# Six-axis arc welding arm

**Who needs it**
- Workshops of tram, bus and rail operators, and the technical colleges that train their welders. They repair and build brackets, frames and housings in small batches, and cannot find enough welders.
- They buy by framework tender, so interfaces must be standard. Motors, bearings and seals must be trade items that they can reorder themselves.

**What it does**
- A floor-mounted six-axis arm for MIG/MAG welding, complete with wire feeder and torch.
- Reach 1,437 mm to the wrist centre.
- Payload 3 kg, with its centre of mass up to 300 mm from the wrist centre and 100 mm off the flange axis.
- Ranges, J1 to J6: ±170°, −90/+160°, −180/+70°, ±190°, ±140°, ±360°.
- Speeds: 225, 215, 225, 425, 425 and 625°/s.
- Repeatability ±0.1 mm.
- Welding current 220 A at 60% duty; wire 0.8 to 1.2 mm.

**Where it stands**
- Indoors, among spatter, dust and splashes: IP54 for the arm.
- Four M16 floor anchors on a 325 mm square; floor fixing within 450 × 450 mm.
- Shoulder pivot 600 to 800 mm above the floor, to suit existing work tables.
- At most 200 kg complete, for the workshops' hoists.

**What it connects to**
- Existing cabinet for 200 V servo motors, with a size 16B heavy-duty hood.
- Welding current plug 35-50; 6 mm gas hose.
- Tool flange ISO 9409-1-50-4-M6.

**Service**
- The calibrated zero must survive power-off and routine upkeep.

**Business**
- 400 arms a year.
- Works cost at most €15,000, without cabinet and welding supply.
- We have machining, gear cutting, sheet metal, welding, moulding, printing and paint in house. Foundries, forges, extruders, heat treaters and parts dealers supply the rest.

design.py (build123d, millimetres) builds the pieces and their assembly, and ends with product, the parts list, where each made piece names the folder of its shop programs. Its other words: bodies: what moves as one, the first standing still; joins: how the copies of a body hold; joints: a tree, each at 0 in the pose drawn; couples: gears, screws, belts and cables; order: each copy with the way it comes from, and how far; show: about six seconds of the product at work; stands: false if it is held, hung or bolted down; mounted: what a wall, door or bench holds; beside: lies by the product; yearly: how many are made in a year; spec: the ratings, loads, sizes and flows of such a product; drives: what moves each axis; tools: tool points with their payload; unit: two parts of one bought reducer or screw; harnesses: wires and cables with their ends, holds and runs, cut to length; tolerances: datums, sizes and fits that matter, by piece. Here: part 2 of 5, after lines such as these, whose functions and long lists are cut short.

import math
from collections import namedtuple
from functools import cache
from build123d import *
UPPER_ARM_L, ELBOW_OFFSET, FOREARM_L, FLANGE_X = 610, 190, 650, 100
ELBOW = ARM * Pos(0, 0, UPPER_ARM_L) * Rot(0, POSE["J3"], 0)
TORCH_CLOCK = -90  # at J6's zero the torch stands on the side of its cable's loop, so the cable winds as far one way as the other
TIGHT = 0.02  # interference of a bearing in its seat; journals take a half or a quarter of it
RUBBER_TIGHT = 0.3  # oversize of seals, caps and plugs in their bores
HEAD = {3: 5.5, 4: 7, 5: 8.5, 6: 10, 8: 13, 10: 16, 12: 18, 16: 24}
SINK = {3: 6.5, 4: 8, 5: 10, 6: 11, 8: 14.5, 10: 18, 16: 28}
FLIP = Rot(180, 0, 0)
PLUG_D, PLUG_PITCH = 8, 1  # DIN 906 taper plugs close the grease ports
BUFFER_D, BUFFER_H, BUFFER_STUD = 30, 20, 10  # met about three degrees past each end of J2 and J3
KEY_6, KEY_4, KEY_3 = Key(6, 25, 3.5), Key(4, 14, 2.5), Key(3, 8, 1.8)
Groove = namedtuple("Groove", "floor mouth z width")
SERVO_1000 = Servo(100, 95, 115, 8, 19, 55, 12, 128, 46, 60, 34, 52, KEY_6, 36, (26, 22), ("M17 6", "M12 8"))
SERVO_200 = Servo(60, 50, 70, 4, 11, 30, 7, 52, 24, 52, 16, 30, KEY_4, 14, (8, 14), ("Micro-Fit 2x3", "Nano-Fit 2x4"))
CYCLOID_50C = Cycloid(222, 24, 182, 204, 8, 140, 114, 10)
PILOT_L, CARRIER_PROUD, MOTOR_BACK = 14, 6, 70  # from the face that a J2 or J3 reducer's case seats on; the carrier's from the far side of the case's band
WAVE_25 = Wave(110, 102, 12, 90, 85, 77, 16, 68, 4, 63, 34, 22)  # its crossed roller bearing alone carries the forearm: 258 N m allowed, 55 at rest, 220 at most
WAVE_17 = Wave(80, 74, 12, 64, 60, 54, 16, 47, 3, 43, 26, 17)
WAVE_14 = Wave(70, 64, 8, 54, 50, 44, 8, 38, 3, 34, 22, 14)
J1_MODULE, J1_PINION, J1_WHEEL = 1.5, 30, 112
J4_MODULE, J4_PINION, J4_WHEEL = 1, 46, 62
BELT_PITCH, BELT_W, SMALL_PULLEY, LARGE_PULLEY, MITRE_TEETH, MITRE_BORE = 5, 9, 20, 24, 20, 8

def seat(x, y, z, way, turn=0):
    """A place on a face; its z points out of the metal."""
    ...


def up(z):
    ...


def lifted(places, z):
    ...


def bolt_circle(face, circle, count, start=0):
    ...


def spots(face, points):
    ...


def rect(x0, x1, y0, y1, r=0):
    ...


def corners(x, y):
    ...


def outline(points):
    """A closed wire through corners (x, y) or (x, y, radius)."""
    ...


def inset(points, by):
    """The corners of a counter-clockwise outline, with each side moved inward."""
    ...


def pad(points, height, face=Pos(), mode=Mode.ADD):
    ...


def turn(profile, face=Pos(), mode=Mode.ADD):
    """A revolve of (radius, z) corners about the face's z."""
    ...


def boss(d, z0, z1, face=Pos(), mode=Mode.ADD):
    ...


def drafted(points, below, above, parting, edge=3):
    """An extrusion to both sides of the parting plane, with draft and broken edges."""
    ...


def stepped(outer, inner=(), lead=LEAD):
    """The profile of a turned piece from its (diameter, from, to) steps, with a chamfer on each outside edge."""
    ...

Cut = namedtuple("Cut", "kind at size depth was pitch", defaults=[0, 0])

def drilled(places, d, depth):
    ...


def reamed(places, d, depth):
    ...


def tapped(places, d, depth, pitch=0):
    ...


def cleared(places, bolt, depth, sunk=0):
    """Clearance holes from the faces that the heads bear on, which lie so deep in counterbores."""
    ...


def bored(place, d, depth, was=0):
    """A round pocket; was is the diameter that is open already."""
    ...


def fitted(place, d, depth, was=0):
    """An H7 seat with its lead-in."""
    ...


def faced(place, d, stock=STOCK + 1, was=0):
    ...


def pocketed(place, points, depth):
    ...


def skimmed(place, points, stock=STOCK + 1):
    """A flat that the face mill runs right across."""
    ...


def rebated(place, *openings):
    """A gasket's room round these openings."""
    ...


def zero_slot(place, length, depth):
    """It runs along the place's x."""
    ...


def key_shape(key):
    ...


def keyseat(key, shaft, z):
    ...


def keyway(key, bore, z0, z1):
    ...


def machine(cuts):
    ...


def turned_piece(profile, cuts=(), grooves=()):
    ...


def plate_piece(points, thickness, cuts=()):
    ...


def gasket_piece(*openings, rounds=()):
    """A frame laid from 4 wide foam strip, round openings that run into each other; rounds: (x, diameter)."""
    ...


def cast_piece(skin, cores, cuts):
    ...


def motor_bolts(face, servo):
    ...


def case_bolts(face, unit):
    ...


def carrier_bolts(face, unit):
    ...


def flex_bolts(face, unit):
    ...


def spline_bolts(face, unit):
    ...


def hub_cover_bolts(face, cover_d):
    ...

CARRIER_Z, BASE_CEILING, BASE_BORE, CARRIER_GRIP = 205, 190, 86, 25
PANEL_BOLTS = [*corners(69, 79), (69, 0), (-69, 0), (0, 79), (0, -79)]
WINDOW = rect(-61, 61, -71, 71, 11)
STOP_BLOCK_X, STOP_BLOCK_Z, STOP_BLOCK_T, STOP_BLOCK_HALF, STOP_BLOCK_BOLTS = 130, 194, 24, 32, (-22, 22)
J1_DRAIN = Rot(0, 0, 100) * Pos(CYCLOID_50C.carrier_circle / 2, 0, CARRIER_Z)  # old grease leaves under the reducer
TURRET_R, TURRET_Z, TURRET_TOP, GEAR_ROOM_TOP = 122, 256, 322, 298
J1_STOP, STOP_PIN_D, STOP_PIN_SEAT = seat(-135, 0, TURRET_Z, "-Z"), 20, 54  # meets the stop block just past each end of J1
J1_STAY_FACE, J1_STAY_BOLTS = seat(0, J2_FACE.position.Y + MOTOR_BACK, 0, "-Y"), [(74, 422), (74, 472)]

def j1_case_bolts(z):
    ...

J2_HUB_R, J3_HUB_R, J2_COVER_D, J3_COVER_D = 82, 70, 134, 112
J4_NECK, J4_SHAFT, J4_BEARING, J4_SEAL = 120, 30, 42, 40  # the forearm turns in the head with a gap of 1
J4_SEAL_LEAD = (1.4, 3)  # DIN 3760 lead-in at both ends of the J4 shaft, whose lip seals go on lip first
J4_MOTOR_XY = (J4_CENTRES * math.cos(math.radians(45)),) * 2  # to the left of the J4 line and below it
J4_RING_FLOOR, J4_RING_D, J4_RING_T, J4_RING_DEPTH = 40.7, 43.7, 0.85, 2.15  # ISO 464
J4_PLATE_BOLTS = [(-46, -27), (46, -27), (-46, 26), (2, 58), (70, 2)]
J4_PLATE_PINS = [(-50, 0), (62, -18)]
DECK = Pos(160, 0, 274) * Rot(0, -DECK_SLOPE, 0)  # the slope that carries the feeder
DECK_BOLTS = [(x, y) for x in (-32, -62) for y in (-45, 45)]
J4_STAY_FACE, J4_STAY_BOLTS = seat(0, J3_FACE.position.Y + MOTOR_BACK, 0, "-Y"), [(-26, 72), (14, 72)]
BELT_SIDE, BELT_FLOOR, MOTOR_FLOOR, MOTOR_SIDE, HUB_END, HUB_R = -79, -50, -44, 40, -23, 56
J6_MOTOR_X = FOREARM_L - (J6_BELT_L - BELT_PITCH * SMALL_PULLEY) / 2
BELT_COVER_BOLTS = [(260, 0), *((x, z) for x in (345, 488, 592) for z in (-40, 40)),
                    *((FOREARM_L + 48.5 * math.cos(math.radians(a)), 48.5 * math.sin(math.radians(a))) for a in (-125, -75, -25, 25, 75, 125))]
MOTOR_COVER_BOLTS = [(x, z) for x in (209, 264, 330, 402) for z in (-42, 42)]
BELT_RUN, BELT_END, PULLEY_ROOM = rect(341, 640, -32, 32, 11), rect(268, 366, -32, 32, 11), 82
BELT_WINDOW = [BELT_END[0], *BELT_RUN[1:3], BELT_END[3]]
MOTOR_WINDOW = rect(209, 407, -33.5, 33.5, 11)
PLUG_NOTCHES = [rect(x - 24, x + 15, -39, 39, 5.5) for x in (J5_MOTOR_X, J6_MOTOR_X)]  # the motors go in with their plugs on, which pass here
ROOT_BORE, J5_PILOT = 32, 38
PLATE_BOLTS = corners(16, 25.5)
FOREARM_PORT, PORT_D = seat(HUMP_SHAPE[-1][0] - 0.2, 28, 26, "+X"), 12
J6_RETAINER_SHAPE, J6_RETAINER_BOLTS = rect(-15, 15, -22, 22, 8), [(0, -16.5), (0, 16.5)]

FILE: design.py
# ---------------------------------------------------------------- connector plate and what it carries
PANEL_T, PANEL_SHAPE = 4, rect(-77, 77, -87, 87, 6)
HOOD_AT, WELD_AT, GAS_AT, HATCH_AT = (0, 46), (-35, -42), (-50, 8), (26, -29)
BOARD_AT, BATTERY_AT, HATCH_BOLTS = (11.5, -4), (-21, 0), corners(34, 41.5)  # on the hatch
HATCH_WINDOW = rect(-32, 32, -35.5, 35.5, 3.5)
HATCH_REBATE = rebated(Pos(*HATCH_AT, PANEL_T), HATCH_WINDOW)
HOOD_BOLTS, BOARD_BOLTS, BATTERY_BOLTS = corners(51.5, 16), corners(14.5, 25), [(0, -31), (0, 31)]  # size 16B bulkhead housing
BOARD_SHAPE, BOARD_T, BOARD_RISE = rect(-19, 19, -30, 30, 2), 1.6, 8
PANEL_CUTS = tapped(spots(Pos(*HOOD_AT, PANEL_T), HOOD_BOLTS) + spots(Pos(*HATCH_AT, PANEL_T), HATCH_BOLTS), 4, PANEL_T + 2)
HATCH_CUTS = tapped(spots(Pos(*BOARD_AT, PANEL_T), BOARD_BOLTS) + spots(Pos(*BATTERY_AT, PANEL_T), BATTERY_BOLTS), 3, PANEL_T + 2)
WELD_KEY = rect(-2, 2, -14, -8)  # keeps the welding socket from turning with its plug
STAY_L, STAY_T = 103, 8
STAY_CUTS = tapped([Pos(STAY_L - 12, 0, STAY_T)], 6, STAY_T + 3)


def make_connector_plate():
    with BuildPart() as plate:
        pad(PANEL_SHAPE, PANEL_T)
        pad(rect(-43, 43, -17.5, 17.5, 2), PANEL_T, Pos(*HOOD_AT), Mode.SUBTRACT)
        pad(HATCH_WINDOW, PANEL_T, Pos(*HATCH_AT), Mode.SUBTRACT)
        boss(24.5, 0, PANEL_T, Pos(*WELD_AT), Mode.SUBTRACT)
        pad(inset(WELD_KEY, -0.25), PANEL_T, Pos(*WELD_AT), Mode.SUBTRACT)
        boss(12.5, 0, PANEL_T, Pos(*GAS_AT), Mode.SUBTRACT)
        machine(cleared(spots(up(PANEL_T), PANEL_BOLTS), 4, PANEL_T) + PANEL_CUTS + HATCH_REBATE)
    return plate.part


def make_battery_hatch():
    """Battery and board come out with it, on their lead, while the arm stays plugged in and keeps its zero."""
    return plate_piece(rect(-38.5, 38.5, -46, 46, 4), PANEL_T, cleared(spots(up(PANEL_T), HATCH_BOLTS), 4, PANEL_T) + HATCH_CUTS)


def make_plate_gasket():
    return gasket_piece(WINDOW)


def make_hatch_gasket():
    return gasket_piece(HATCH_WINDOW)


def make_harness_stay():
    return plate_piece([(0, -2), (STAY_L - 28, -12, 10), (STAY_L, -12, 5), (STAY_L, 14, 5), (0, 14)], STAY_T, STAY_CUTS)


def make_battery_board():
    return plate_piece(BOARD_SHAPE, BOARD_T, drilled(spots(up(BOARD_T), BOARD_BOLTS), 3.2, BOARD_T))


# ---------------------------------------------------------------- stays that hold the harnesses on the axes of J1 and J4, far from the other clip
J1_STAY_CLIP, J4_STAY_CLIP, J4_STAY_T, CLIP_SPACER = (-52, 550), (-144, 174), 4, 7
J1_STAY_TIE, J4_STAY_TIE, TIE_HOLE = (47, 422), (-54, 113), 6
WRIST_SOCKETS, WRIST_SOCKET_D = {"J5 link": (-140, 222), "J6 link": (-124, 250), "signal link": (-108, 222)}, 16
SOCKET_MOUTH, SOCKET_ENTRY = 20, 14  # before and behind the face that a socket seats on
STAY_EARTHS = {"wrist": seat(-122, 194, 0, "-Z", 90), "arm": seat(-84, 164, 0, "-Z")}  # one for each harness's lug
J1_STAY_CUTS = tapped([Pos(*J1_STAY_CLIP, STAY_T)], 6, STAY_T + 3)
J4_STAY_CUTS = tapped([Pos(*J4_STAY_CLIP, J4_STAY_T), *(p * FLIP * up(J4_STAY_T) for p in STAY_EARTHS.values())], 6, J4_STAY_T + 3)


def make_j1_stay():
    shape = [(36, 410, 5), (83, 410, 5), (83, 486, 8), (-40, 562, 10), (-64, 562, 6), (-64, 536, 8), (36, 466, 20)]
    return plate_piece(shape, STAY_T, cleared(spots(up(STAY_T), J1_STAY_BOLTS), 6, STAY_T) + drilled([Pos(*J1_STAY_TIE, STAY_T)], TIE_HOLE, STAY_T) + J1_STAY_CUTS)


def make_j4_stay():
    shape = [(-48, 60, 10), (26, 60, 5), (26, 86, 5), (-20, 86, 12), (-70, 184, 12), (-110, 266, 10), (-138, 266, 10), (-156, 232, 10), (-156, 154, 8), (-104, 154, 12)]
    top = up(J4_STAY_T)
    holes = drilled(spots(top, WRIST_SOCKETS.values()), WRIST_SOCKET_D + 0.5, J4_STAY_T) + drilled(spots(top * Pos(*J4_STAY_TIE), [(0, -9), (0, 9)]), TIE_HOLE, J4_STAY_T)
    return plate_piece(shape, J4_STAY_T, holes + cleared(spots(top, J4_STAY_BOLTS), 6, J4_STAY_T) + J4_STAY_CUTS)


# ---------------------------------------------------------------- spur gears
# Hobbed, case-hardened to 60 HRC, then ground in the bore and on the seating face. The shop grinds no flanks, so the backlash allows for the quench
# Flank pressure at peak torque is 580 MPa at J1 and 360 at J4, where the case bears 1,300 without end.
BACKLASH = 0.08


def involute_teeth(module, count, z0, z1):
    """Cuts the gaps of a 20 degree spur gear into the blank."""
    pitch, pressure = module * count / 2, math.radians(20)
    base, root, tip = pitch * math.cos(pressure), pitch - 1.25 * module, pitch + module + 0.1
    involute = lambda r: math.tan(math.acos(base / r)) - math.acos(base / r)
    half = lambda r: (math.pi * module / 2 - BACKLASH) / (2 * pitch) + involute(pitch) - involute(max(r, base))
    at = lambda r, angle: Vector(r * math.cos(angle), r * math.sin(angle), z0)
    foot, edges = max(root, base), []
    for k in range(count):
        mid, following = 2 * math.pi * k / count, 2 * math.pi * (k + 1) / count
        for side in (-1, 1):
            edges.append(Edge.make_three_point_arc(*(at(r, mid + side * half(r)) for r in (foot, (foot + tip) / 2, tip))))
            if foot > root:
                edges.append(Edge.make_line(at(root, mid + side * half(root)), at(foot, mid + side * half(foot))))
        edges += [Edge.make_line(at(tip, mid - half(tip)), at(tip, mid + half(tip))), Edge.make_line(at(root, mid + half(root)), at(root, following - half(root)))]
    add(Solid.extrude(Face(up(z0) * Wire.make_circle(tip + 2), [Wire(edges)]), (0, 0, z1 - z0)), mode=Mode.SUBTRACT)


def gear_piece(profile, teeth, cuts):
    with BuildPart() as gear:
        turn(profile)
        machine(cuts)
        involute_teeth(*teeth)
    return gear.part


def set_screw_hole(z):
    """Over the key of a wrist motor; the key carries the torque, and the screw keeps the hub against the shaft's shoulder."""
    return tapped([seat(MOTOR_HUB_D / 2, 0, z, "+X")], 4, 7)


MOTOR_HUB_D = 24
WHEEL_BOLTS = bolt_circle(up(8), 86, 6)
J1_WHEEL_PROFILE, J1_WHEEL_TEETH = stepped([(J1_MODULE * (J1_WHEEL + 2), 0, 14)], [(66, 0, 8), (146, 8, 14)]), (J1_MODULE, J1_WHEEL, 0, 14)
J1_WHEEL_CUTS = cleared(WHEEL_BOLTS, 5, 8)
J1_PINION_PROFILE, J1_PINION_TEETH = stepped([(34, 0, 21), (J1_MODULE * (J1_PINION + 2), 21, 38)], [(19, 0, 38)]), (J1_MODULE, J1_PINION, 21, 38)
J1_PINION_KEYWAY = keyway(KEY_6, SERVO_1000.shaft, 0, 38)
J4_WHEEL_PROFILE, J4_WHEEL_TEETH = stepped([(J4_MODULE * (J4_WHEEL + 2), 0, 10), (36, 10, 16)], [(J4_SHAFT, 0, 16)], 0.3), (J4_MODULE, J4_WHEEL, 0, 10)
J4_WHEEL_KEYWAY, J4_KEY_Z, J4_SHAFT_GROOVE = keyway(KEY_4, J4_SHAFT, 0, 16), -17, Groove(28.6, J4_SHAFT, -26.6, 1.6)  # DIN 471
J4_PINION_PROFILE, J4_PINION_TEETH = stepped([(MOTOR_HUB_D, 0, 10), (J4_MODULE * (J4_PINION + 2), 10, 21)], [(11, 0, 21)]), (J4_MODULE, J4_PINION, 10, 21)
J4_PINION_KEYWAY, J4_PINION_CUTS = keyway(KEY_4, SERVO_200.shaft, 0, 21), set_screw_hole(5)


def make_j1_wheel():
    return gear_piece(J1_WHEEL_PROFILE, J1_WHEEL_TEETH, J1_WHEEL_CUTS)


def make_j1_pinion():
    return gear_piece(J1_PINION_PROFILE, J1_PINION_TEETH, J1_PINION_KEYWAY)


def make_j4_wheel():
    return gear_piece(J4_WHEEL_PROFILE, J4_WHEEL_TEETH, J4_WHEEL_KEYWAY)


def make_j4_pinion():
    return gear_piece(J4_PINION_PROFILE, J4_PINION_TEETH, J4_PINION_KEYWAY + J4_PINION_CUTS)


# ---------------------------------------------------------------- J1 ring, cable tube and stop
RING_Z, CASE_Z = 210, TURRET_Z - CYCLOID_50C.band
J1_RING_PROFILE = stepped([(230, 0, 45.5)], [(219, 0, 10), (CYCLOID_50C.pilot + 0.4, 10, CASE_Z - RING_Z), (CYCLOID_50C.outer + 1, CASE_Z - RING_Z, 45.5)])
J1_RING_CUTS = cleared(j1_case_bolts(10), 8, CASE_Z - RING_Z - 10)
CABLE_TUBE_BORE, CABLE_TUBE_L = 45, 122
CABLE_TUBE_PROFILE = stepped([(82, 0, 5), (56.95, 5, 14), (52, 14, CABLE_TUBE_L)], [(CABLE_TUBE_BORE, 0, CABLE_TUBE_L)], 1)
CABLE_TUBE_GROOVE = Groove(53.8, 56.95, 8, 2.8)  # its O-ring keeps the reducer's grease out of the base
CABLE_TUBE_BOLTS = bolt_circle(FLIP, 70, 4, 45)
CABLE_TUBE_CUTS = cleared(CABLE_TUBE_BOLTS, 4, 5)
# The pin stays elastic at J1's peak torque (6.7 kN). In a crash at full speed (330 J) it bends by 30 degrees at 18 to 27 kN, and is renewed
STOP_PIN_L, STOP_SLEEVE_D = 46, 30
STOP_PIN_PROFILE = stepped([(STOP_PIN_D - 0.04, -STOP_PIN_SEAT, STOP_PIN_L)])
STOP_PIN_CUTS = tapped([up(-STOP_PIN_SEAT) * FLIP], 8, 17)
STOP_BLOCK_SIDE = [(STOP_BLOCK_HALF, 0, 1), (STOP_BLOCK_HALF, 11, 1), (7, 11, 5.5), (7, 30, 2)]  # the tooth has 450 MPa at 27 kN
STOP_BLOCK_SHAPE = STOP_BLOCK_SIDE + [(-x, y, r) for x, y, r in STOP_BLOCK_SIDE[::-1]]
STOP_BLOCK_SEATS = [seat(x, 6, STOP_BLOCK_T / 2, "+Y") for x in STOP_BLOCK_BOLTS]
STOP_BLOCK_CUTS = cleared(STOP_BLOCK_SEATS, 8, 6, sunk=5) + zero_slot(seat(0, 30, -4, "+Y", -90), STOP_BLOCK_T + 8, 2)


def make_j1_stop_block():
    return plate_piece(STOP_BLOCK_SHAPE, STOP_BLOCK_T, STOP_BLOCK_CUTS)


def make_j1_stop_pin():
    return turned_piece(STOP_PIN_PROFILE, STOP_PIN_CUTS)


def make_j1_ring():
    return turned_piece(J1_RING_PROFILE, J1_RING_CUTS)


def make_j1_cable_tube():
    return turned_piece(CABLE_TUBE_PROFILE, CABLE_TUBE_CUTS, [CABLE_TUBE_GROOVE])


# ---------------------------------------------------------------- covers and caps
COVER_T, MOTOR_COVER_T = 5, 3
J2_COVER_CUTS, J3_COVER_CUTS = (cleared(hub_cover_bolts(up(2), d), 5, 2, sunk=COVER_T - 2) for d in (J2_COVER_D, J3_COVER_D))
BELT_COVER_CUTS = cleared(spots(up(2), BELT_COVER_BOLTS), 4, 2, sunk=COVER_T - 2)
BELT_COVER_RELIEFS = [cut for x in (J6_MOTOR_X, FOREARM_L) for cut in bored(Pos(x, 0) * FLIP, 42, 2.5)]  # over the J6 pulleys
BELT_COVER_EDGE = 1.5
# The motor cover carries on the hump's round and falls away in front; rows are (height, x0, x1, half width, rear radius, front radius).
MOTOR_COVER_SHAPE = [(-2, 199.6, 444, 49.6, 3, 28), (3, 199.9, 441, 47.6, 3, 28), (8, 200.2, 435, 44.2, 3, 27), (12, 200.4, 428, 40.4, 3, 26),
                     (16, 200.6, 418, 35, 3, 24), (19, 200.8, 407, 28.7, 3, 21), (21, 201, 391, 19, 3, 15)]
MOTOR_COVER_HOLLOW = [(-3, 208.6, 407.4, 33.9, 11, 11), (9, 209.4, 406.6, 32.5, 11, 12), (14.5, 211, 403, 28.5, 10, 16), (17, 214, 390, 19, 8, 14)]
MOTOR_COVER_NOSE = [(-3, 413, 434, 31, 5, 12), (5, 413.6, 430, 29, 5, 9), (9, 415, 423, 24, 3, 4)]  # cored out beyond the gasket
MOTOR_COVER_PRINT = [(-16, 209, 434, 33.4, 9, 9), (-2, 208, 435, 34.4, 10, 10)]
MOTOR_COVER_SEATS = spots(up(MOTOR_COVER_T), MOTOR_COVER_BOLTS)
MOTOR_COVER_CUTS = [*skimmed(FLIP, rect(196, 448, -52, 52), 2.5), *(cut for p in MOTOR_COVER_SEATS for cut in faced(p, 9, 12)), *cleared(MOTOR_COVER_SEATS, 4, MOTOR_COVER_T)]
CAP_SHAPE, CAP_WALL, CAP_BOLTS = [(0, 98), (5, 97.7), (17, 80), (37, 76), (40, 71)], 2.5, [(-20, 0), (20, 0)]  # height, across flats


def make_j2_hub_cover():
    return turned_piece(rect(0, J2_COVER_D / 2, 0, COVER_T), J2_COVER_CUTS)


def make_j3_hub_cover():
    return turned_piece(rect(0, J3_COVER_D / 2, 0, COVER_T), J3_COVER_CUTS)


def make_belt_cover():
    with BuildPart() as cover:
        with BuildSketch() as plan:
            add(Face(outline(rect(251, FOREARM_L, -46.5, 46.5, 12))))
            with Locations((FOREARM_L, 0)):
                Circle(HUB_R - 0.5)
            fillet(plan.vertices().filter_by_position(Axis.X, FOREARM_L - HUB_R, FOREARM_L), 12)
        extrude(amount=COVER_T)
        chamfer(cover.edges().group_by(Axis.Z)[-1], BELT_COVER_EDGE)
        machine(BELT_COVER_RELIEFS + BELT_COVER_CUTS)
    return cover.part


def crown(rows, ruled=False):
    return Solid.make_loft([up(z) * outline([(x0, -half, r0), (x1, -half, r1), (x1, half, r1), (x0, half, r0)]) for z, x0, x1, half, r0, r1 in rows], ruled=ruled)


@cache
def motor_cover_skin():
    with BuildPart() as cover:
        add(crown(MOTOR_COVER_SHAPE))
    return cover.part


def motor_cover_cores():
    with BuildPart() as hollow:
        add([crown(rows, ruled=True) for rows in (MOTOR_COVER_PRINT, MOTOR_COVER_HOLLOW, MOTOR_COVER_NOSE)])
    return [hollow.part]


def make_motor_cover():
    return cast_piece(motor_cover_skin(), motor_cover_cores(), MOTOR_COVER_CUTS)


def make_belt_gasket():
    return gasket_piece(BELT_WINDOW, rounds=[(FOREARM_L, PULLEY_ROOM)])


def make_motor_gasket():
    return gasket_piece(MOTOR_WINDOW, *PLUG_NOTCHES)


def octagon(flats, r=0):
    reach = flats / 2 / math.cos(math.pi / 8)
    return [(reach * math.cos(math.pi * (2 * k + 1) / 8), reach * math.sin(math.pi * (2 * k + 1) / 8), r) for k in range(8)]


def cap_outside():
    with BuildPart() as cap:
        add(Solid.make_loft([up(z) * outline(octagon(flats, 8)) for z, flats in CAP_SHAPE], ruled=True))
    return cap.part


def cap_inside():
    """The room under an encoder cap, with the pins that form its screw holes."""
    top = CAP_SHAPE[-1][0]
    with BuildPart() as room:
        add(Solid.make_loft([up(z) * outline(octagon(flats, 5.5)) for z, flats in ((0, 93), (4, 92.2), (16, 75.2), (top - CAP_WALL, 69.5))], ruled=True))
        fillet(room.edges().group_by(Axis.Z)[-1], 1.5)
        for at in CAP_BOLTS:
            turn([(0, SERVO_1000.encoder), (3.9, SERVO_1000.encoder), (4.1, top), (0, top)], Pos(*at), Mode.SUBTRACT)
            turn([(0, 30), (2.45, 30), (2.25, top), (0, top)], Pos(*at))
    return room.part


def make_encoder_cap():
    with BuildPart() as cap:
        add(cap_outside())
        add(cap_inside(), mode=Mode.SUBTRACT)
    return cap.part


# ---------------------------------------------------------------- J4 motor plate and cable tube
J4_PLATE_T, J4_RETAINER_T, J4_TUBE_FLANGE, J4_TUBE_BOLTS = 12, 1, 2, [(-14.5, 0), (14.5, 0)]
J4_PLATE_SHAPE = [(-83, -46, 13), (79, -46, 13), (79, 79, 15), (20, 79, 10), (-20, 50, 20), (-83, 50, 13)]
J4_PLUGS = spots(up(J4_PLATE_T), [(-8, -32), (-16, 29)])
J4_MOTOR_PAD = Pos(*J4_MOTOR_XY, J4_PLATE_T) * Rot(0, 0, -45)
J4_PIN_SLOT = Plane((*J4_PLATE_PINS[1], J4_PLATE_T), Vector(J4_PLATE_PINS[0]) - Vector(J4_PLATE_PINS[1]), (0, 0, 1)).location  # points at the other dowel
J4_PLATE_CUTS = [*fitted(J4_MOTOR_PAD, SERVO_200.pilot, J4_PLATE_T + 0.5), *fitted(up(J4_PLATE_T), 21, 5), *fitted(FLIP, J4_SEAL, 7.5), *tapped(J4_PLUGS, PLUG_D, J4_PLATE_T + 2, PLUG_PITCH),
                 *tapped(motor_bolts(J4_MOTOR_PAD, SERVO_200), 4, J4_PLATE_T + 1.5), *tapped(spots(up(J4_PLATE_T), J4_TUBE_BOLTS), 3, 5.5),
                 *cleared(spots(up(J4_PLATE_T), J4_PLATE_BOLTS), 5, J4_PLATE_T), *reamed(spots(up(J4_PLATE_T), J4_PLATE_PINS[:1]), 4, J4_PLATE_T + 0.5),
                 *pocketed(J4_PIN_SLOT, rect(-3.5, 3.5, -2.01, 2.01, 1.9), J4_PLATE_T + 0.5)]
J4_TUBE_PROFILE = stepped([(38, 0, J4_TUBE_FLANGE), (20.9, J4_TUBE_FLANGE, 6), (20, 6, 95)], [(17, 0, 95)], 0.3)
J4_TUBE_CUTS = cleared(spots(FLIP, J4_TUBE_BOLTS), 3, J4_TUBE_FLANGE)


def make_j4_motor_plate():
    return plate_piece(J4_PLATE_SHAPE, J4_PLATE_T, J4_PLATE_CUTS)


def make_j4_cable_tube():
    return turned_piece(J4_TUBE_PROFILE, J4_TUBE_CUTS)


def make_j4_retainer():
    """Shuts in the wave generator's rear bearing, which locates it both ways; the front one floats."""
    return turned_piece(rect(19.5, 42.5, 0, J4_RETAINER_T), cleared(spline_bolts(up(J4_RETAINER_T), WAVE_25), 4, J4_RETAINER_T))


# ---------------------------------------------------------------- belt drives of J5 and J6
SLIDE_T = 6
SLIDE_CUTS = [*fitted(up(SLIDE_T), SERVO_200.pilot, SLIDE_T + 0.5), *tapped(motor_bolts(up(SLIDE_T), SERVO_200) + spots(up(SLIDE_T), PLATE_BOLTS), 4, SLIDE_T + 1.5)]
PULLEY_FACE, PITCH_LINE = 10, 0.57
GAP_DEPTH, GAP_ROOT_R, GAP_TIP_R, GAP_FLANK = 2.16, 1.6, 0.48, 6  # HTD 5M
J5_SHAFT, J5_KEY_Z, CROSS_SHAFT_D, CROSS_SHAFT_L, CROSS_KEY_Z, MITRE_PIN_Z = 20, -14, 10, 70, 6.9, -15.5
Pulley = namedtuple("Pulley", "teeth bore key hub nose recess")  # recess: diameter and depth of the circlip's room
MOTOR_PULLEY = Pulley(SMALL_PULLEY, SERVO_200.shaft, KEY_4, 12, 0, None)
J5_PULLEY, J6_PULLEY = Pulley(LARGE_PULLEY, J5_SHAFT, KEY_3, 0, 3, (29, 3.3)), Pulley(SMALL_PULLEY, CROSS_SHAFT_D, KEY_3, 0, 0, (18, 2))
MOTOR_PULLEY_CUTS = set_screw_hole(-7)
J5_SHAFT_GROOVE = Groove(19, J5_SHAFT, -20.5, 1.3)  # DIN 471
# The J5 input runs in a 6804 here and a spring-loaded 6803 in the wrist body, 19 apart: both belts put 300 N on the first, for 10,000 h at 2,000 rpm.
J5_HOUSING_PROFILE = stepped([(64, 0, 4), (J5_PILOT - TIGHT / 4, 4, 11.3)], [(29, 0, 1.5), (32, 1.5, 11.3)])
J5_HOUSING_CUTS = cleared(spline_bolts(up(2) * FLIP, WAVE_17), 3, 2, sunk=2)
CROSS_SHAFT_PROFILE = stepped([(CROSS_SHAFT_D, 0, 57.8), (MITRE_BORE, 57.8, CROSS_SHAFT_L)], lead=0.3)
CROSS_SHAFT_GROOVES = [Groove(9.6, CROSS_SHAFT_D, z, 1.1) for z in (1.3, 11.4, 51.9)]  # DIN 471, on both sides of the pulley and behind the 6800
CROSS_SHAFT_CUTS = keyseat(KEY_3, CROSS_SHAFT_D, CROSS_KEY_Z) + drilled([seat(4, 0, CROSS_SHAFT_L + 9 + MITRE_PIN_Z, "+X")], 3, 8)
J6_SPACER_L, J6_RETAINER_T, SHIM_T, GEAR_SHIM_T = 25, 5, 0.5, 1
# From the J6 gear's face inward: the wave generator's seat, a collar, the journal of both 6901s, the mitre gear's seat.
J6_CAM_BORE, J6_CAM_BACK, J6_KEY_Z, J6_SHAFT_END = 10, 14, 8, 2.5
J6_SHAFT_STEPS = [(J6_CAM_BORE - TIGHT / 4, J6_SHAFT_END, J6_CAM_BACK), (15, J6_CAM_BACK, 28), (12 + TIGHT / 4, 28, 64.8), (MITRE_BORE, 64.8, 77)]
J6_SHAFT_CUTS = keyseat(KEY_3, J6_CAM_BORE, J6_KEY_Z) + drilled([seat(MITRE_BORE / 2, 0, 86 + MITRE_PIN_Z, "+X")], 3, MITRE_BORE)
J6_SHAFT_THREAD = tapped([up(J6_SHAFT_END) * FLIP], 3, 9)
J6_SPACER_PROFILE = stepped([(23.8, 0, J6_SPACER_L)], [(20, 0, J6_SPACER_L)], 0.3)
J6_RETAINER_CUTS = cleared(spots(up(1.8), J6_RETAINER_BOLTS), 3, 1.8, sunk=J6_RETAINER_T - 1.8)


def pulley_d(pulley):
    return round(pulley.teeth * BELT_PITCH / math.pi - 2 * PITCH_LINE, 2)


def pulley_profile(pulley):
    """Teeth from z = 0 up; the flange and the hub lie below, and a nose above bears on a bearing's inner ring."""
    back, front = -1 - pulley.hub, PULLEY_FACE + pulley.nose
    hub = [(MOTOR_HUB_D, back, -1)] if pulley.hub else []
    nose = [(pulley.bore + 5.5, PULLEY_FACE, front)] if pulley.nose else []
    recess = [(pulley.recess[0], back, back + pulley.recess[1])] if pulley.recess else []
    return stepped([*hub, (round(pulley_d(pulley) + 5), -1, 0), (pulley_d(pulley), 0, PULLEY_FACE), *nose], [*recess, (pulley.bore, recess[0][2] if recess else back, front)], 0.3)


def pulley_keyway(pulley):
    return keyway(pulley.key, pulley.bore, -1 - pulley.hub, PULLEY_FACE + pulley.nose)

def tooth_gap(pulley):
    """The wall of the gap on +x: a round root, two flanks, and tip radii that run out into the rim."""
    r, flank = pulley_d(pulley) / 2, math.radians(GAP_FLANK)
    root = r - GAP_DEPTH
    half = lambda x: GAP_ROOT_R / math.cos(flank) + (x - root - GAP_ROOT_R) * math.tan(flank) + 0.01
    rim = math.sqrt(r * r - half(r) ** 2) + 0.02
    side = [(root, half(root), GAP_ROOT_R), (rim, half(rim), GAP_TIP_R), (rim - 0.07, half(rim) + 0.7, 0), (r + 3, half(rim) + 0.7, 0)]
    return outline(side[::-1] + [(x, -y, radius) for x, y, radius in side])


def pulley_piece(pulley, cuts=()):
    with BuildPart() as wheel:
        turn(pulley_profile(pulley))
        with BuildSketch():
            with PolarLocations(0, pulley.teeth):
                add(Face(tooth_gap(pulley)))
        extrude(amount=PULLEY_FACE, mode=Mode.SUBTRACT)
        machine([*pulley_keyway(pulley), *cuts])
    return wheel.part


def make_motor_pulley():
    return pulley_piece(MOTOR_PULLEY, MOTOR_PULLEY_CUTS)


def make_j5_pulley():
    return pulley_piece(J5_PULLEY)


def make_j6_pulley():
    return pulley_piece(J6_PULLEY)


def make_motor_slide():
    """Its flanks, milled 65.80 to 65.85 apart, run in the forearm's pocket of 65.95 to 66.00, which keeps the motor from turning while its belt is tensioned."""
    return plate_piece(rect(-31, 31, -32.9, 32.9, 10), SLIDE_T, SLIDE_CUTS)


def make_j5_input_housing():
    return turned_piece(J5_HOUSING_PROFILE, J5_HOUSING_CUTS)


def make_j6_cross_shaft():
    return turned_piece(CROSS_SHAFT_PROFILE, CROSS_SHAFT_CUTS, CROSS_SHAFT_GROOVES)


def make_j6_input_shaft():
    return turned_piece(stepped(J6_SHAFT_STEPS, lead=0.3), J6_SHAFT_CUTS + J6_SHAFT_THREAD)


def make_j6_spacer():
    return turned_piece(J6_SPACER_PROFILE)


def make_j6_retainer():
    """Screwed to the wrist body, 0.5 clear of the flexspline."""
    return plate_piece(J6_RETAINER_SHAPE, J6_RETAINER_T, drilled([up(J6_RETAINER_T)], 20.5, J6_RETAINER_T) + J6_RETAINER_CUTS)


# ---------------------------------------------------------------- tool flange and torch holder; z = 0 is the flange's face
TOOL_CIRCLE, TOOL_SPIGOT, TOOL_RECESS = 50, 63, 31.5  # ISO 9409-1-50-4-M6
DISC_T, DISC_BORE, BUSH_SEAT, BUSH_HOLE, MOUNT_TOP, TORCH_ARM_T, TORCH_D = 10, 25, 14, 8.2, 26, 16, 32
FLANGE_FACE = seat(0, 0, 0, "+X")
TORCH = Pos(185, 0, 131) * Rot(0, 30, 0)  # x runs along the torch toward its neck
NECK_BEND_AT, NECK_ANGLE = 153, 22
ARM_BOLTS, SADDLE_BOLTS, CAP_SCREWS = [(0, -20), (0, 20)], [(x, z) for x in (-11, 11) for z in (-54, -38)], corners(12, 24)
# The flange's and the mount's dowels differ in size and radius, and end in blind holes of the disc: it goes together one way, and nothing bridges it
FLANGE_ZERO = Rot(0, 0, -TORCH_CLOCK)
FLANGE_PIN, MOUNT_PIN = FLANGE_ZERO * Pos(TOOL_CIRCLE / 2, 0), Pos(-20, 0)
SPARE_HOLES = [(96, 36), (110, 46)]  # in the middle of the torch arm, for a seam sensor or a cable tie
ARM_PINS, SADDLE_PINS = [(0, -10), (0, 8)], [(0, -56), (0, -36)]


def tool_bolts(z):
    return bolt_circle(up(z), TOOL_CIRCLE, 4, 45)


def on_torch_arm(x, z):
    """A point of the torch's frame in the flat of its arm."""
    at = (TORCH * Pos(x, 0, z)).position
    return at.X, at.Z


FLANGE_PROFILE = stepped([(88, -32.5, -4), (TOOL_SPIGOT - 0.02, -4, 0)], [(76, -32.5, -16), (WAVE_14.inner, -16, -14), (19, -14, -6), (TOOL_RECESS, -6, 0)])
FLANGE_CUTS = [*tapped(tool_bolts(0), 6, 9), *reamed([FLANGE_PIN], 6, 7), *cleared(spline_bolts(up(-6), WAVE_14), 3, 8, sunk=6), *zero_slot(FLANGE_ZERO * Pos(41, 0, -32.5) * FLIP, 9, 4)]
DISC_PROFILE = stepped([(87, -3.5, DISC_T)], [(TOOL_SPIGOT + 0.04, -3.5, 0), (DISC_BORE, 0, DISC_T)])
DISC_CUTS = [*drilled(tool_bolts(DISC_T), BUSH_HOLE + 0.3, DISC_T), *reamed([MOUNT_PIN * up(DISC_T)], 4, 5.5), *reamed([FLANGE_PIN * FLIP], 6, 5.5)]
MOUNT_PROFILE = [(0, 4), (11.9, 4), (12.48, 4.58), (12.48, DISC_T), (36.5, DISC_T), (37, 10.5), (37, 19), (31, MOUNT_TOP), (0, MOUNT_TOP)]
MOUNT_CUTS = [*drilled(tool_bolts(MOUNT_TOP), BUSH_HOLE, MOUNT_TOP - DISC_T), *(Cut("sink", p, SINK[8], MOUNT_TOP - BUSH_SEAT) for p in tool_bolts(MOUNT_TOP)),  # M6 in insulating bushes
              *reamed(spots(up(MOUNT_TOP), ARM_PINS), 4, 8), *reamed([MOUNT_PIN * up(DISC_T) * FLIP], 4, 11), *cleared([Pos(*at, 17) * FLIP for at in ARM_BOLTS], 6, MOUNT_TOP - 17, 7)]
TORCH_ARM_SHAPE = [(MOUNT_TOP, -27), (42, -27, 8), (*on_torch_arm(22, -70), 30), (*on_torch_arm(22, -29), 3), (*on_torch_arm(-22, -29), 3), (38, 29, 8), (MOUNT_TOP, 29)]
ARM_FOOT_PINS = [seat(MOUNT_TOP, y, TORCH_ARM_T / 2, "-X") for _, y in ARM_PINS]  # a hole and a slot
TORCH_ARM_CUTS = [*cleared(spots(up(10), [on_torch_arm(*at) for at in SADDLE_BOLTS]), 4, 10, sunk=TORCH_ARM_T - 10), *reamed([Pos(*on_torch_arm(*at)) * FLIP for at in SADDLE_PINS], 4, 7),
                  *tapped([seat(MOUNT_TOP, y, TORCH_ARM_T / 2, "-X") for _, y in ARM_BOLTS], 6, 13), *reamed(ARM_FOOT_PINS[:1], 4, 9),
                  *pocketed(ARM_FOOT_PINS[1], rect(-3, 3, -2.01, 2.01, 1.9), 8.5), *drilled(spots(up(TORCH_ARM_T), SPARE_HOLES), 5, TORCH_ARM_T)]
CLAMP_L, CLAMP_GAP = 44, 1
CLAMP_END, TORCH_SEAT = seat(-CLAMP_L / 2, 0, 0, "+X"), bored(up(CLAMP_L), TORCH_D, CLAMP_L)
SADDLE_SHAPE = [(-31, 0), (-31, -22, 6), (8, -22, 5.5), (8, -62, 1), (18, -62, 1), (18, -22, 5.5), (31, -22, 6), (31, 0)]
CLAMP_CAP_SHAPE = [(-31, CLAMP_GAP), (31, CLAMP_GAP), (31, 21, 1), (-31, 21, 1)]
TORCH_PIN = seat(0, -TORCH_D / 2, CLAMP_L / 2, "+Y")  # sets the torch's roll and reach
SADDLE_DOWELS = [seat(18, z, x + CLAMP_L / 2, "+X") for x, z in SADDLE_PINS]
SADDLE_CUTS = [*tapped([seat(y, 0, x + CLAMP_L / 2, "+Y") for x, y in CAP_SCREWS], 5, 12), *reamed([TORCH_PIN * up(0.5)], 6, 7.5),
               *tapped([seat(18, z, x + CLAMP_L / 2, "+X") for x, z in SADDLE_BOLTS], 4, 12), *reamed(SADDLE_DOWELS, 4, 10.5)]
CLAMP_CAP_BOLTS = [seat(y, 11, x + CLAMP_L / 2, "+Y") for x, y in CAP_SCREWS]
CLAMP_CAP_CUTS = cleared(CLAMP_CAP_BOLTS, 5, 10, sunk=10)


def make_tool_flange():
    return turned_piece(FLANGE_PROFILE, FLANGE_CUTS)


def make_insulating_disc():
    return turned_piece(DISC_PROFILE, DISC_CUTS)


def make_torch_mount():
    return turned_piece(MOUNT_PROFILE, MOUNT_CUTS)


def make_torch_arm():
    return plate_piece(TORCH_ARM_SHAPE, TORCH_ARM_T, TORCH_ARM_CUTS)


def make_clamp_saddle():
    return plate_piece(SADDLE_SHAPE, CLAMP_L, TORCH_SEAT + SADDLE_CUTS)


def make_clamp_cap():
    return plate_piece(CLAMP_CAP_SHAPE, CLAMP_L, TORCH_SEAT + CLAMP_CAP_CUTS)


# ---------------------------------------------------------------- feeder bracket: a foot, two cheeks and a shelf, welded
BRACKET_T, INSULATOR_T, FEEDER_RISE, FEEDER_YAW, FEEDER_PITCH, FEEDER_SOLE = 4, 5, 100, 25, 15, -66
FEEDER_PLAN = Pos(-60, 0, 0) * Rot(0, 0, FEEDER_YAW)  # on the deck
FEEDER_TILT = up(FEEDER_RISE) * Rot(0, FEEDER_PITCH, 0)
FEEDER = ELBOW * DECK * FEEDER_PLAN * FEEDER_TILT
SHELF_Z = FEEDER_SOLE - INSULATOR_T - BRACKET_T
FEEDER_BOLTS, CHEEKS = [(-92, 8), (-60, 8), (-28, 8)], (-20, 23)
SHELF_SHAPE = rect(-112, 16, -27, 24, 3)


def make_bracket_foot():
    return plate_piece(rect(-71, 3, -62, 62, 5), BRACKET_T, cleared(spots(up(BRACKET_T), DECK_BOLTS), 6, BRACKET_T))


def make_bracket_cheek():
    under_shelf = [(FEEDER_TILT * Pos(x, 0, SHELF_Z - drop)).position for x, drop in ((14, 0), (-110, 0), (-110, 6))]
    return plate_piece([(0, BRACKET_T), (56, BRACKET_T), (56, BRACKET_T + 3), *((p.X, p.Z) for p in under_shelf)], BRACKET_T)


def make_bracket_shelf():
    return plate_piece(SHELF_SHAPE, BRACKET_T, drilled(spots(up(BRACKET_T), FEEDER_BOLTS), BUSH_HOLE + 0.2, BRACKET_T))


def make_feeder_insulator():
    return plate_piece(SHELF_SHAPE, INSULATOR_T, drilled(spots(up(INSULATOR_T), FEEDER_BOLTS), BUSH_HOLE + 0.2, INSULATOR_T))


# ---------------------------------------------------------------- standard parts
KEY_SIZE = {3: 2.5, 4: 3, 5: 4, 6: 5, 8: 6, 10: 8, 12: 10, 16: 14}
BEARINGS = {"6800": (10, 19, 5), "6803": (17, 26, 5), "6804": (20, 32, 7), "6806": (30, 42, 7), "6812": (60, 78, 10), "6901": (12, 24, 6)}
CAM_WASHER = (3.2, 14, 1.5)
WASHERS = {4: (4.3, 9, 0.8), 6: (6.4, 12, 1.6), 8: (8.4, 16, 1.6), 10: (10.5, 20, 2)}  # ISO 7089, hardened to 300 HV


def hexagon(flats):
    return [(flats / math.sqrt(3) * math.cos(math.pi * k / 3), flats / math.sqrt(3) * math.sin(math.pi * k / 3)) for k in range(6)]


def make_screw(d, length):
    with BuildPart() as screw:
        turn([(0, -length), (0.4 * d, -length), (d / 2, 0.1 * d - length), (d / 2, 0), (HEAD[d] / 2, 0), (HEAD[d] / 2, 0.9 * d), (HEAD[d] / 2 - 0.1 * d, d), (0, d)])
        pad(hexagon(KEY_SIZE[d]), d, up(0.45 * d), Mode.SUBTRACT)
    return screw.part


def make_set_screw(d, length):
    with BuildPart() as screw:
        turn([(0, -length), (0.39 * d, -length), (d / 2, 0.12 * d - length), (d / 2, 0), (0, 0)])
        pad(hexagon(d / 2), -d / 2, mode=Mode.SUBTRACT)
    return screw.part


def make_ring(bore, outside, width):
    return turned_piece(rect(bore / 2, outside / 2, 0, width))


def make_dowel(d, length, lead=0.4):
    return turned_piece(stepped([(d, 0, length)], lead=lead))


def raceway(r, width):
    return [(r, 0.25 * width), (r - 0.08 * width, 0.4 * width), (r - 0.08 * width, 0.6 * width), (r, 0.75 * width)]


def make_inner_ring(number):
    bore, outside, width = BEARINGS[number]
    land = bore / 2 + 0.16 * (outside - bore)
    return turned_piece([(bore / 2, 0), (land, 0), *raceway(land, width), (land, width), (bore / 2, width)])


def make_outer_ring(number):
    bore, outside, width = BEARINGS[number]
    inner, race = bore / 2 + 0.16 * (outside - bore) + 0.05, outside / 2 - 0.16 * (outside - bore)
    return turned_piece([(inner, 0.3), (race, 0.3), (race, 0), (outside / 2, 0), (outside / 2, width), (race, width), (race, width - 0.3), (inner, width - 0.3),
                         *raceway(inner, width)[::-1]])


def make_grooved_outer_ring(number):
    _, outside, width = BEARINGS[number]
    with BuildPart() as ring:
        add(make_outer_ring(number))
        turn(rect(J4_RING_FLOOR / 2, outside / 2 + 1, width - J4_RING_DEPTH - 0.1, width - J4_RING_DEPTH + J4_RING_T), mode=Mode.SUBTRACT)
    return ring.part


def make_lip_seal(shaft, outside, width):
    r, o = (shaft - RUBBER_TIGHT) / 2, (outside + RUBBER_TIGHT) / 2
    return turned_piece([(o, 0), (o, width), (r + 1, width), (r, 2), (r, 1), (r + 2, 1), (r + 2.5, width - 2), (o - 2, width - 2), (o - 2, 0)])


def make_sealing_cap(d):
    return turned_piece([(d / 2, 0), (d / 2, 4), (0, 4), (0, 2.5), (d / 2 - 1.5, 2.5), (d / 2 - 1.5, 0)])


def make_small_seal():
    r, o = (CROSS_SHAFT_D - RUBBER_TIGHT) / 2, (14 + RUBBER_TIGHT) / 2
    return turned_piece([(o, 0), (o, 3), (r + 0.5, 3), (r, 1), (r, 0.4), (r + 0.7, 0.4), (r + 1.1, 2), (o - 0.8, 2), (o - 0.8, 0)])


def make_o_ring(bore, cord=2):
    with BuildPart() as ring:
        Torus((bore + cord) / 2, cord / 2)
    return ring.part


def make_circlip(bore, outside, thickness):
    with BuildPart() as clip:
        turn(rect(bore / 2, outside / 2, 0, thickness))
        pad(rect(-outside, 0, -bore / 8, bore / 8), thickness, mode=Mode.SUBTRACT)
    return clip.part


def make_preload_spring():
    """Free height 2.3, fitted 2; its rim bears on the bearing's outer ring."""
    return turned_piece([(38.7, 0), (38.7, 0.7), (31.5, 2.3), (31.5, 1.6)])


def make_j5_preload_spring():
    """Free height 1, fitted 0.5, drawn 0.2 into its seat; through the 6803 it keeps the 6804 on its housing's shoulder, against the wave generator's thrust."""
    return turned_piece([(12.85, 0), (12.85, 0.35), (10, 0.7), (10, 0.35)])


def make_key(key):
    return plate_piece(key_shape(key), key.size)


def make_insulating_bush():
    """Its sleeve passes 4 of metal and goes 4 into the insulator behind: 5 of creepage at the shank, 3 under the washer."""
    return turned_piece(stepped([(8, -8, 0), (14, 0, 2)], [(6.3, -8, 2)], 0))


def make_screw_cap():
    return turned_piece(stepped([(SINK[8] + RUBBER_TIGHT, 0, 7.4)], [(HEAD[6] + 0.2, 0, 6.1), (0, 6.1, 7.4)]))


def make_grommet(bundle, hole, length):
    """A conical sleeve, threaded on at the harness bench. Its lip seals next to a clip, where the bundle doesn't turn; the twisting length lies free in it."""
    r, lip = hole / 2, bundle / 2
    collar = r + RUBBER_TIGHT / 2
    return turned_piece([(collar, -7), (collar, 0), (r + 2, 0), (r + 2, 2), (r, 2), (lip + 3, length), (lip, length), (lip, length - 1.5), (lip + 1.5, length - 1.5), (r - 2, 0), (r - 2, -7)])


def make_buffer():
    return turned_piece([(0, -BUFFER_STUD), (4, -BUFFER_STUD), (4, 0), (BUFFER_D / 2, 0), (BUFFER_D / 2, BUFFER_H, 3), (0, BUFFER_H)])


def make_blanking_plug():
    r = (PORT_D + RUBBER_TIGHT) / 2
    return turned_piece([(0, -7), (r, -7), (r, 0), (9.5, 0), (9.5, 4, 2), (0, 4)])


def make_board_spacer():
    with BuildPart() as spacer:
        pad(hexagon(5), BOARD_RISE)
        boss(3, -3, 0)
        boss(3, 2, BOARD_RISE, mode=Mode.SUBTRACT)
    return spacer.part


def make_battery_pack():
    with BuildPart() as pack:
        pad(rect(-9, 9, -35, 35, 3), 2.5)
        pad(rect(-9, 9, -27, 27, 3), 18)
        machine(cleared(spots(up(2.5), BATTERY_BOLTS), 3, 2.5))
    return pack.part


def clip_eye(d):
    """Where the bundle passes a clip; it runs along y."""
    return Pos(-d / 2 - 10, 0, d / 2 + 2)


def make_clip(d):
    with BuildPart() as clip:
        pad(rect(-d / 2 - 10, 8, -7.5, 7.5, 1), 2.5)
        boss(d + 3.9, -7.4, 7.4, clip_eye(d) * Rot(90, 0, 0))
        boss(d, -8, 8, clip_eye(d) * Rot(90, 0, 0), Mode.SUBTRACT)
        boss(6.4, 0, 3, mode=Mode.SUBTRACT)
    return clip.part


# ---------------------------------------------------------------- servo motors: the flange's face is z = 0, the shaft points up
def socket_z(servo):
    """The heights of the power and the encoder socket."""
    return -servo.stator + (14 if servo.side > 60 else 10), -servo.stator - servo.brake / 2


def add_socket(servo, z):
    out, wide = servo.socket
    pad(rect(servo.side / 2 - 1, servo.side / 2 + out, -9, 9, 1), wide, up(z - wide / 2))


def make_stator(servo):
    half = servo.side / 2
    with BuildPart() as stator:
        pad(rect(-half, half, -half, half, 0.08 * servo.side), -servo.flange)
        pad(octagon(servo.side - 1, 4), -servo.stator)
        boss(servo.pilot, 0, 3)
        add_socket(servo, socket_z(servo)[0])
        boss(servo.shaft + 3.2, -servo.stator, 3, mode=Mode.SUBTRACT)
        boss(servo.rotor_d + 1, -servo.stator, -servo.flange - 2, mode=Mode.SUBTRACT)
        machine(cleared(motor_bolts(up(0), servo), servo.bolt, servo.flange))
    return stator.part


def make_rotor(servo):
    large, journal = servo.side > 60, servo.shaft + 3
    shoulder = 18 if large else 5
    with BuildPart() as rotor:
        turn(stepped([(journal, -servo.stator - servo.brake - 6, 4 - servo.stator), (servo.rotor_d, 4 - servo.stator, -servo.flange - 3),
                      (journal, -servo.flange - 3, shoulder), (servo.shaft, shoulder, servo.reach)]))
        machine(keyseat(servo.key, servo.shaft, servo.key_z) + (tapped([up(servo.reach)], 6, 18) if large else []))
    return rotor.part


def make_brake(servo):
    with BuildPart() as brake:
        pad(octagon(servo.side, 4), -servo.brake, up(-servo.stator))
        add_socket(servo, socket_z(servo)[1])
        boss(servo.shaft + 3.2, -servo.stator - servo.brake, -servo.stator, mode=Mode.SUBTRACT)
    return brake.part


def encoder_end(servo):
    return up(-servo.stator - servo.brake - servo.encoder) * FLIP


def make_encoder(servo):
    back = -servo.stator - servo.brake
    with BuildPart() as encoder:
        boss(servo.encoder_d, back - servo.encoder, back)
        boss(servo.shaft + 5, back - 7, back, mode=Mode.SUBTRACT)
        machine(tapped(spots(encoder_end(servo), CAP_BOLTS), 4, 8) if servo.side > 60 else [])
    return encoder.part


# ---------------------------------------------------------------- cycloidal reducers
J1_PILOT_PLAY = 0.08


def o_ring_groove(pilot, z):
    turn(rect(pilot / 2 - 1.6, pilot / 2 + 1, z - 1.4, z + 1.4), mode=Mode.SUBTRACT)


def make_cycloid_case(unit):
    with BuildPart() as case:
        turn(stepped([(unit.pilot, -PILOT_L, 0), (unit.outer, 0, unit.band)], [(unit.carrier + 0.2, -PILOT_L, unit.band)], 1))
        o_ring_groove(unit.pilot, -6)
        machine(cleared(case_bolts(up(unit.band - 7), unit), unit.case_bolt, unit.band - 7, sunk=7))
    return case.part


def make_cycloid_carrier(unit):
    face = unit.band + CARRIER_PROUD
    with BuildPart() as carrier:
        turn(stepped([(unit.carrier, -PILOT_L, face)], [(36, -PILOT_L, -6), (19, -6, face - 4), (27, face - 4, face)]))
        machine(drilled(bolt_circle(up(face), 21, 3), 5.5, face + 6))  # the grease's way past the three cranks to the outlet
        turn(rect(14.8, 17.6, face - 1.6, face), mode=Mode.SUBTRACT)  # O-ring between the grease room and the bolt holes
        machine(tapped(carrier_bolts(up(face), unit), unit.carrier_bolt, 18))
    return carrier.part


def make_input_gear():
    return turned_piece(stepped([(32, 18, 62), (18, 62, 100)], [(19, 18, 56), (6.6, 56, 100)]), keyway(KEY_6, 19, 18, 56))


def make_j1_case():
    unit = CYCLOID_50C
    with BuildPart() as case:
        turn(stepped([(unit.pilot, 212, CASE_Z), (unit.outer, CASE_Z, TURRET_Z), (unit.pilot - J1_PILOT_PLAY, TURRET_Z, 264)], [(unit.carrier + 0.2, 212, 264)]))
        o_ring_groove(unit.pilot, 260)
        machine(cleared(j1_case_bolts(CASE_Z), 8, unit.band))
    return case.part


def make_j1_carrier():
    foot = up(CARRIER_Z) * FLIP
    return turned_piece(stepped([(CYCLOID_50C.carrier - J1_PILOT_PLAY, CARRIER_Z, 268)], [(57, CARRIER_Z, 244), (72, 244, 246), (78, 246, 268)]),
                        tapped(carrier_bolts(foot, CYCLOID_50C), 10, 19) + tapped(bolt_circle(foot, 70, 4, 45), 4, 9)
                        + drilled([J1_DRAIN * FLIP], 6, 268 - CARRIER_Z))  # the grease's way down past the cranks


def make_j1_centre_gear():
    return turned_piece(stepped([(60, 246, 256), (66, 256, 269), (100, 269, 280), (66, 280, GEAR_ROOM_TOP), (60, GEAR_ROOM_TOP, 308)], [(54, 246, 308)]),
                        tapped(lifted(WHEEL_BOLTS, 272), 5, 11))


# ---------------------------------------------------------------- strain wave gears: the circular spline's face is z = 0
def face_groove(d, z0, z1):
    turn(rect(d / 2 - 0.7, d / 2 + 0.7, z0, z1), mode=Mode.SUBTRACT)


def make_circular_spline(unit):
    with BuildPart() as spline:
        turn(stepped([(unit.inner, 0, unit.length - 4)], [(unit.flex + 0.4, 0, unit.length - 4)], 0.3))
        face_groove(unit.inner_seal, 0, 0.8)
        machine(tapped(spline_bolts(FLIP, unit), unit.bolt, 9.5))
    return spline.part


def make_flexspline(unit):
    r, o, top, ring = unit.flex / 2, unit.outer / 2, unit.length, unit.length - unit.ring
    race = unit.inner / 2 + 0.1
    with BuildPart() as flexspline:
        turn([(r - 0.8, 2), (r, 2), (r, top - 3), (race, top - 3), (race, ring), (o, ring), (o, top), (r - 0.8, top)])
        face_groove(unit.outer_seal, top - 0.8, top)
        machine(cleared(flex_bolts(up(top), unit), unit.bolt, unit.ring))
    return flexspline.part


def wave_cam(unit):
    """The cam of a wave generator; those of J4 and J5 are ordered on their hollow input shafts."""
    return unit.flex - 1.8, 2, 9


def make_j4_wave_generator():
    journal, rear, front = J4_SHAFT + TIGHT / 2, -36, 49
    profile = stepped([(J4_SHAFT, rear, -9), (journal, -9, -2), (34, -2, 2), wave_cam(WAVE_25), (34, 9, WAVE_25.length), (journal, WAVE_25.length, front)], [(21, rear, front)], 0.3)
    r, (drop, length) = journal / 2, J4_SEAL_LEAD
    with BuildPart() as generator:
        add(turned_piece(profile, keyseat(KEY_4, J4_SHAFT, J4_KEY_Z), [J4_SHAFT_GROOVE]))
        for z, inward in ((rear, length), (front, -length)):
            turn([(r - drop, z), (r, z), (r, z + inward)], mode=Mode.SUBTRACT)
    return generator.part


def make_j5_wave_generator():
    profile = stepped([(J5_SHAFT, -21.7, -8.5), (J5_SHAFT + TIGHT / 2, -8.5, -1.5), (23, -1.5, 2), wave_cam(WAVE_17), (20, 9, 11.5), (17 + TIGHT / 2, 11.5, 16.5)],
                      [(14, -21.7, -8), (11, -8, 16.5)], 0.3)
    return turned_piece(profile, keyseat(KEY_3, J5_SHAFT, J5_KEY_Z), [J5_SHAFT_GROOVE])


def make_j6_wave_generator():
    """The rigid type, with a keyed bore; it goes on last, through the flexspline's open end."""
    cam = wave_cam(WAVE_14)
    profile = stepped([cam, (18, cam[2], J6_CAM_BACK)], [(J6_CAM_BORE, cam[1], J6_CAM_BACK)], 0.3)
    return turned_piece(profile, keyway(KEY_3, J6_CAM_BORE, cam[1], J6_CAM_BACK))


def make_mitre_gear():
    """Module 1; the pitch cone's apex is the origin, and the hub's back lies 20 below."""
    cone = MITRE_TEETH / 2 * math.sqrt(2)
    tooth = [(-1.5, -0.9), (-0.6, -0.85), (0, -0.68), (1, -0.22), (1, 0.22), (0, 0.68), (-0.6, 0.85), (-1.5, 0.9)]
    with BuildPart() as gear:
        turn([(4, -20), (5.2, -20), (5.2, -19.5), (8, -19.5), (8, -12), (9.1, -10.9), (6.4, -7.6), (5.5, -8.5), (4, -8.5)])
        flank = Solid.make_loft([Rot(0, -45, 0) * up(-cone * f) * outline([(x * f, y * f) for x, y in tooth]) for f in (0.99, 0.71)], ruled=True)
        add([Rot(0, 0, 360 * k / MITRE_TEETH) * flank for k in range(MITRE_TEETH)])
        machine(drilled([seat(8, 0, MITRE_PIN_Z, "+X")], 3, 16))
    return gear.part


def make_belt(motor_x, pulley):
    with BuildPart() as belt:
        for grow, mode in ((1.7, Mode.ADD), (0.02, Mode.SUBTRACT)):
            small, large = pulley_d(MOTOR_PULLEY) / 2 + grow, pulley_d(pulley) / 2 + grow
            lean = math.asin((large - small) / (FOREARM_L - motor_x))
            touch = lambda x, r, side: (x - r * math.sin(lean), side * r * math.cos(lean))
            with BuildSketch():
                with BuildLine():
                    ThreePointArc(touch(motor_x, small, 1), (motor_x - small, 0), touch(motor_x, small, -1))
                    ThreePointArc(touch(FOREARM_L, large, -1), (FOREARM_L + large, 0), touch(FOREARM_L, large, 1))
                    for side in (-1, 1):
                        Line(touch(motor_x, small, side), touch(FOREARM_L, large, side))
                make_face()
            extrude(amount=BELT_W, mode=mode)
    return belt.part


# ---------------------------------------------------------------- sockets and plugs: the connector plate's outer face is z = 0
def make_arm_socket():
    with BuildPart() as socket:
        pad(rect(-56.5, 56.5, -21.5, 21.5, 4), 4)
        pad(rect(-46.5, 46.5, -21.5, 21.5, 5), 28)
        pad(rect(-42, 42, -17, 17, 2), -10)
        for side in (0, 180):  # sprung locking levers
            pad([(21, 6), (27.3, 6), (27.3, 41), (26.4, 41), (25.4, 37.05), (26.1, 37.05), (26.1, 9), (21, 9)], 44, Rot(0, 0, side) * seat(-22, 0, 0, "+X"))
        pad(rect(-40, 40, -15, 15, 2), 12, up(16), Mode.SUBTRACT)
        machine(cleared(spots(up(4), HOOD_BOLTS), 4, 4))
    return socket.part


def make_arm_plug():
    with BuildPart() as hood:
        pad(rect(-39.8, 39.8, -14.8, 14.8, 2), 12, up(16))
        drafted(rect(-47, 47, -24, 24, 6), 0, 66, up(28), 3)
        pad(rect(-49, 49, -26, 26, 6), 7, up(30))
        pad(hexagon(32), 9, up(94))
        turn([(0, 103), (15, 103), (15, 120, 5), (0, 120)])
    return hood.part


WELD_TERMINAL = up(-30) * FLIP


def make_weld_socket():
    with BuildPart() as socket:
        turn(stepped([(16, -30, -14), (24, -14, 0), (34, 0, 14)], [(0, -30, -8), (13, -8, 14)], 0))
        pad(WELD_KEY, -3.5)
        machine(tapped([WELD_TERMINAL], 8, 15))
    return socket.part


def make_wrist_socket():
    """The plug screws onto the M17 x 1 barrel above the hexagon; the wires enter through the fixing stub below it."""
    with BuildPart() as socket:
        pad(hexagon(22), 4)
        turn(stepped([(WRIST_SOCKET_D, -SOCKET_ENTRY, 2), (17, 2, SOCKET_MOUTH)]))
    return socket.part


def make_thin_nut(d, flats):
    return plate_piece(hexagon(flats), 6, drilled([up(6)], d, 6))


def make_gas_inlet():
    with BuildPart() as inlet:
        pad(hexagon(17), 5)
        turn([(2, -14), (5, -14), (5, -12), (6, -12), (6, 14), (2, 14)])
        boss(4, -14, 14, mode=Mode.SUBTRACT)
    return inlet.part


def make_weld_plug():
    return turned_piece([(0, -8), (6.5, -8), (6.5, 14), (15.5, 14), (15.5, 30), (14, 32), (15.5, 34), (15, 56), (9, 74), (0, 74)])


# ---------------------------------------------------------------- wire feeder: x runs with the wire
WIRE_LINE = seat(0, -10, 3, "+X")
ROLL_FACE, FEEDER_UNDERSIDE = seat(0, -2, 0, "-Y"), [Pos(*at, FEEDER_SOLE) * FLIP for at in FEEDER_BOLTS]
ROLLS = spots(ROLL_FACE, [(x, z) for x in (-84, -42) for z in (-15, 21)])
KNOBS = [Pos(-96, -12, 58), Pos(2, -12, 47)]
OUTLET_BOLTS, VALVE_BOLTS = spots(ROLL_FACE, [(-11, -48), (-11, -22)]), spots(ROLL_FACE, [(-82, -47), (-38, -47)])
WELD_STUD, GAS_PORT, FEEDER_SOCKET = seat(8, -38, -42, "-Y"), seat(-92, -13, -47, "-X"), seat(-98, 58, -18, "-X")
FEEDER_DRIVE = seat(-42, 25, -8, "+Y")
FEEDER_DRIVE_BOLTS, FEEDER_COVER_BOLTS = bolt_circle(Pos(), 72, 4, 45), bolt_circle(up(70), 40, 2)
FEEDER_THREADS = [(FEEDER_UNDERSIDE, 6, 14), (KNOBS + OUTLET_BOLTS + VALVE_BOLTS, 6, 11), (lifted(ROLLS, 13), 5, 13), ([FEEDER_DRIVE * p for p in FEEDER_DRIVE_BOLTS], 4, 9)]
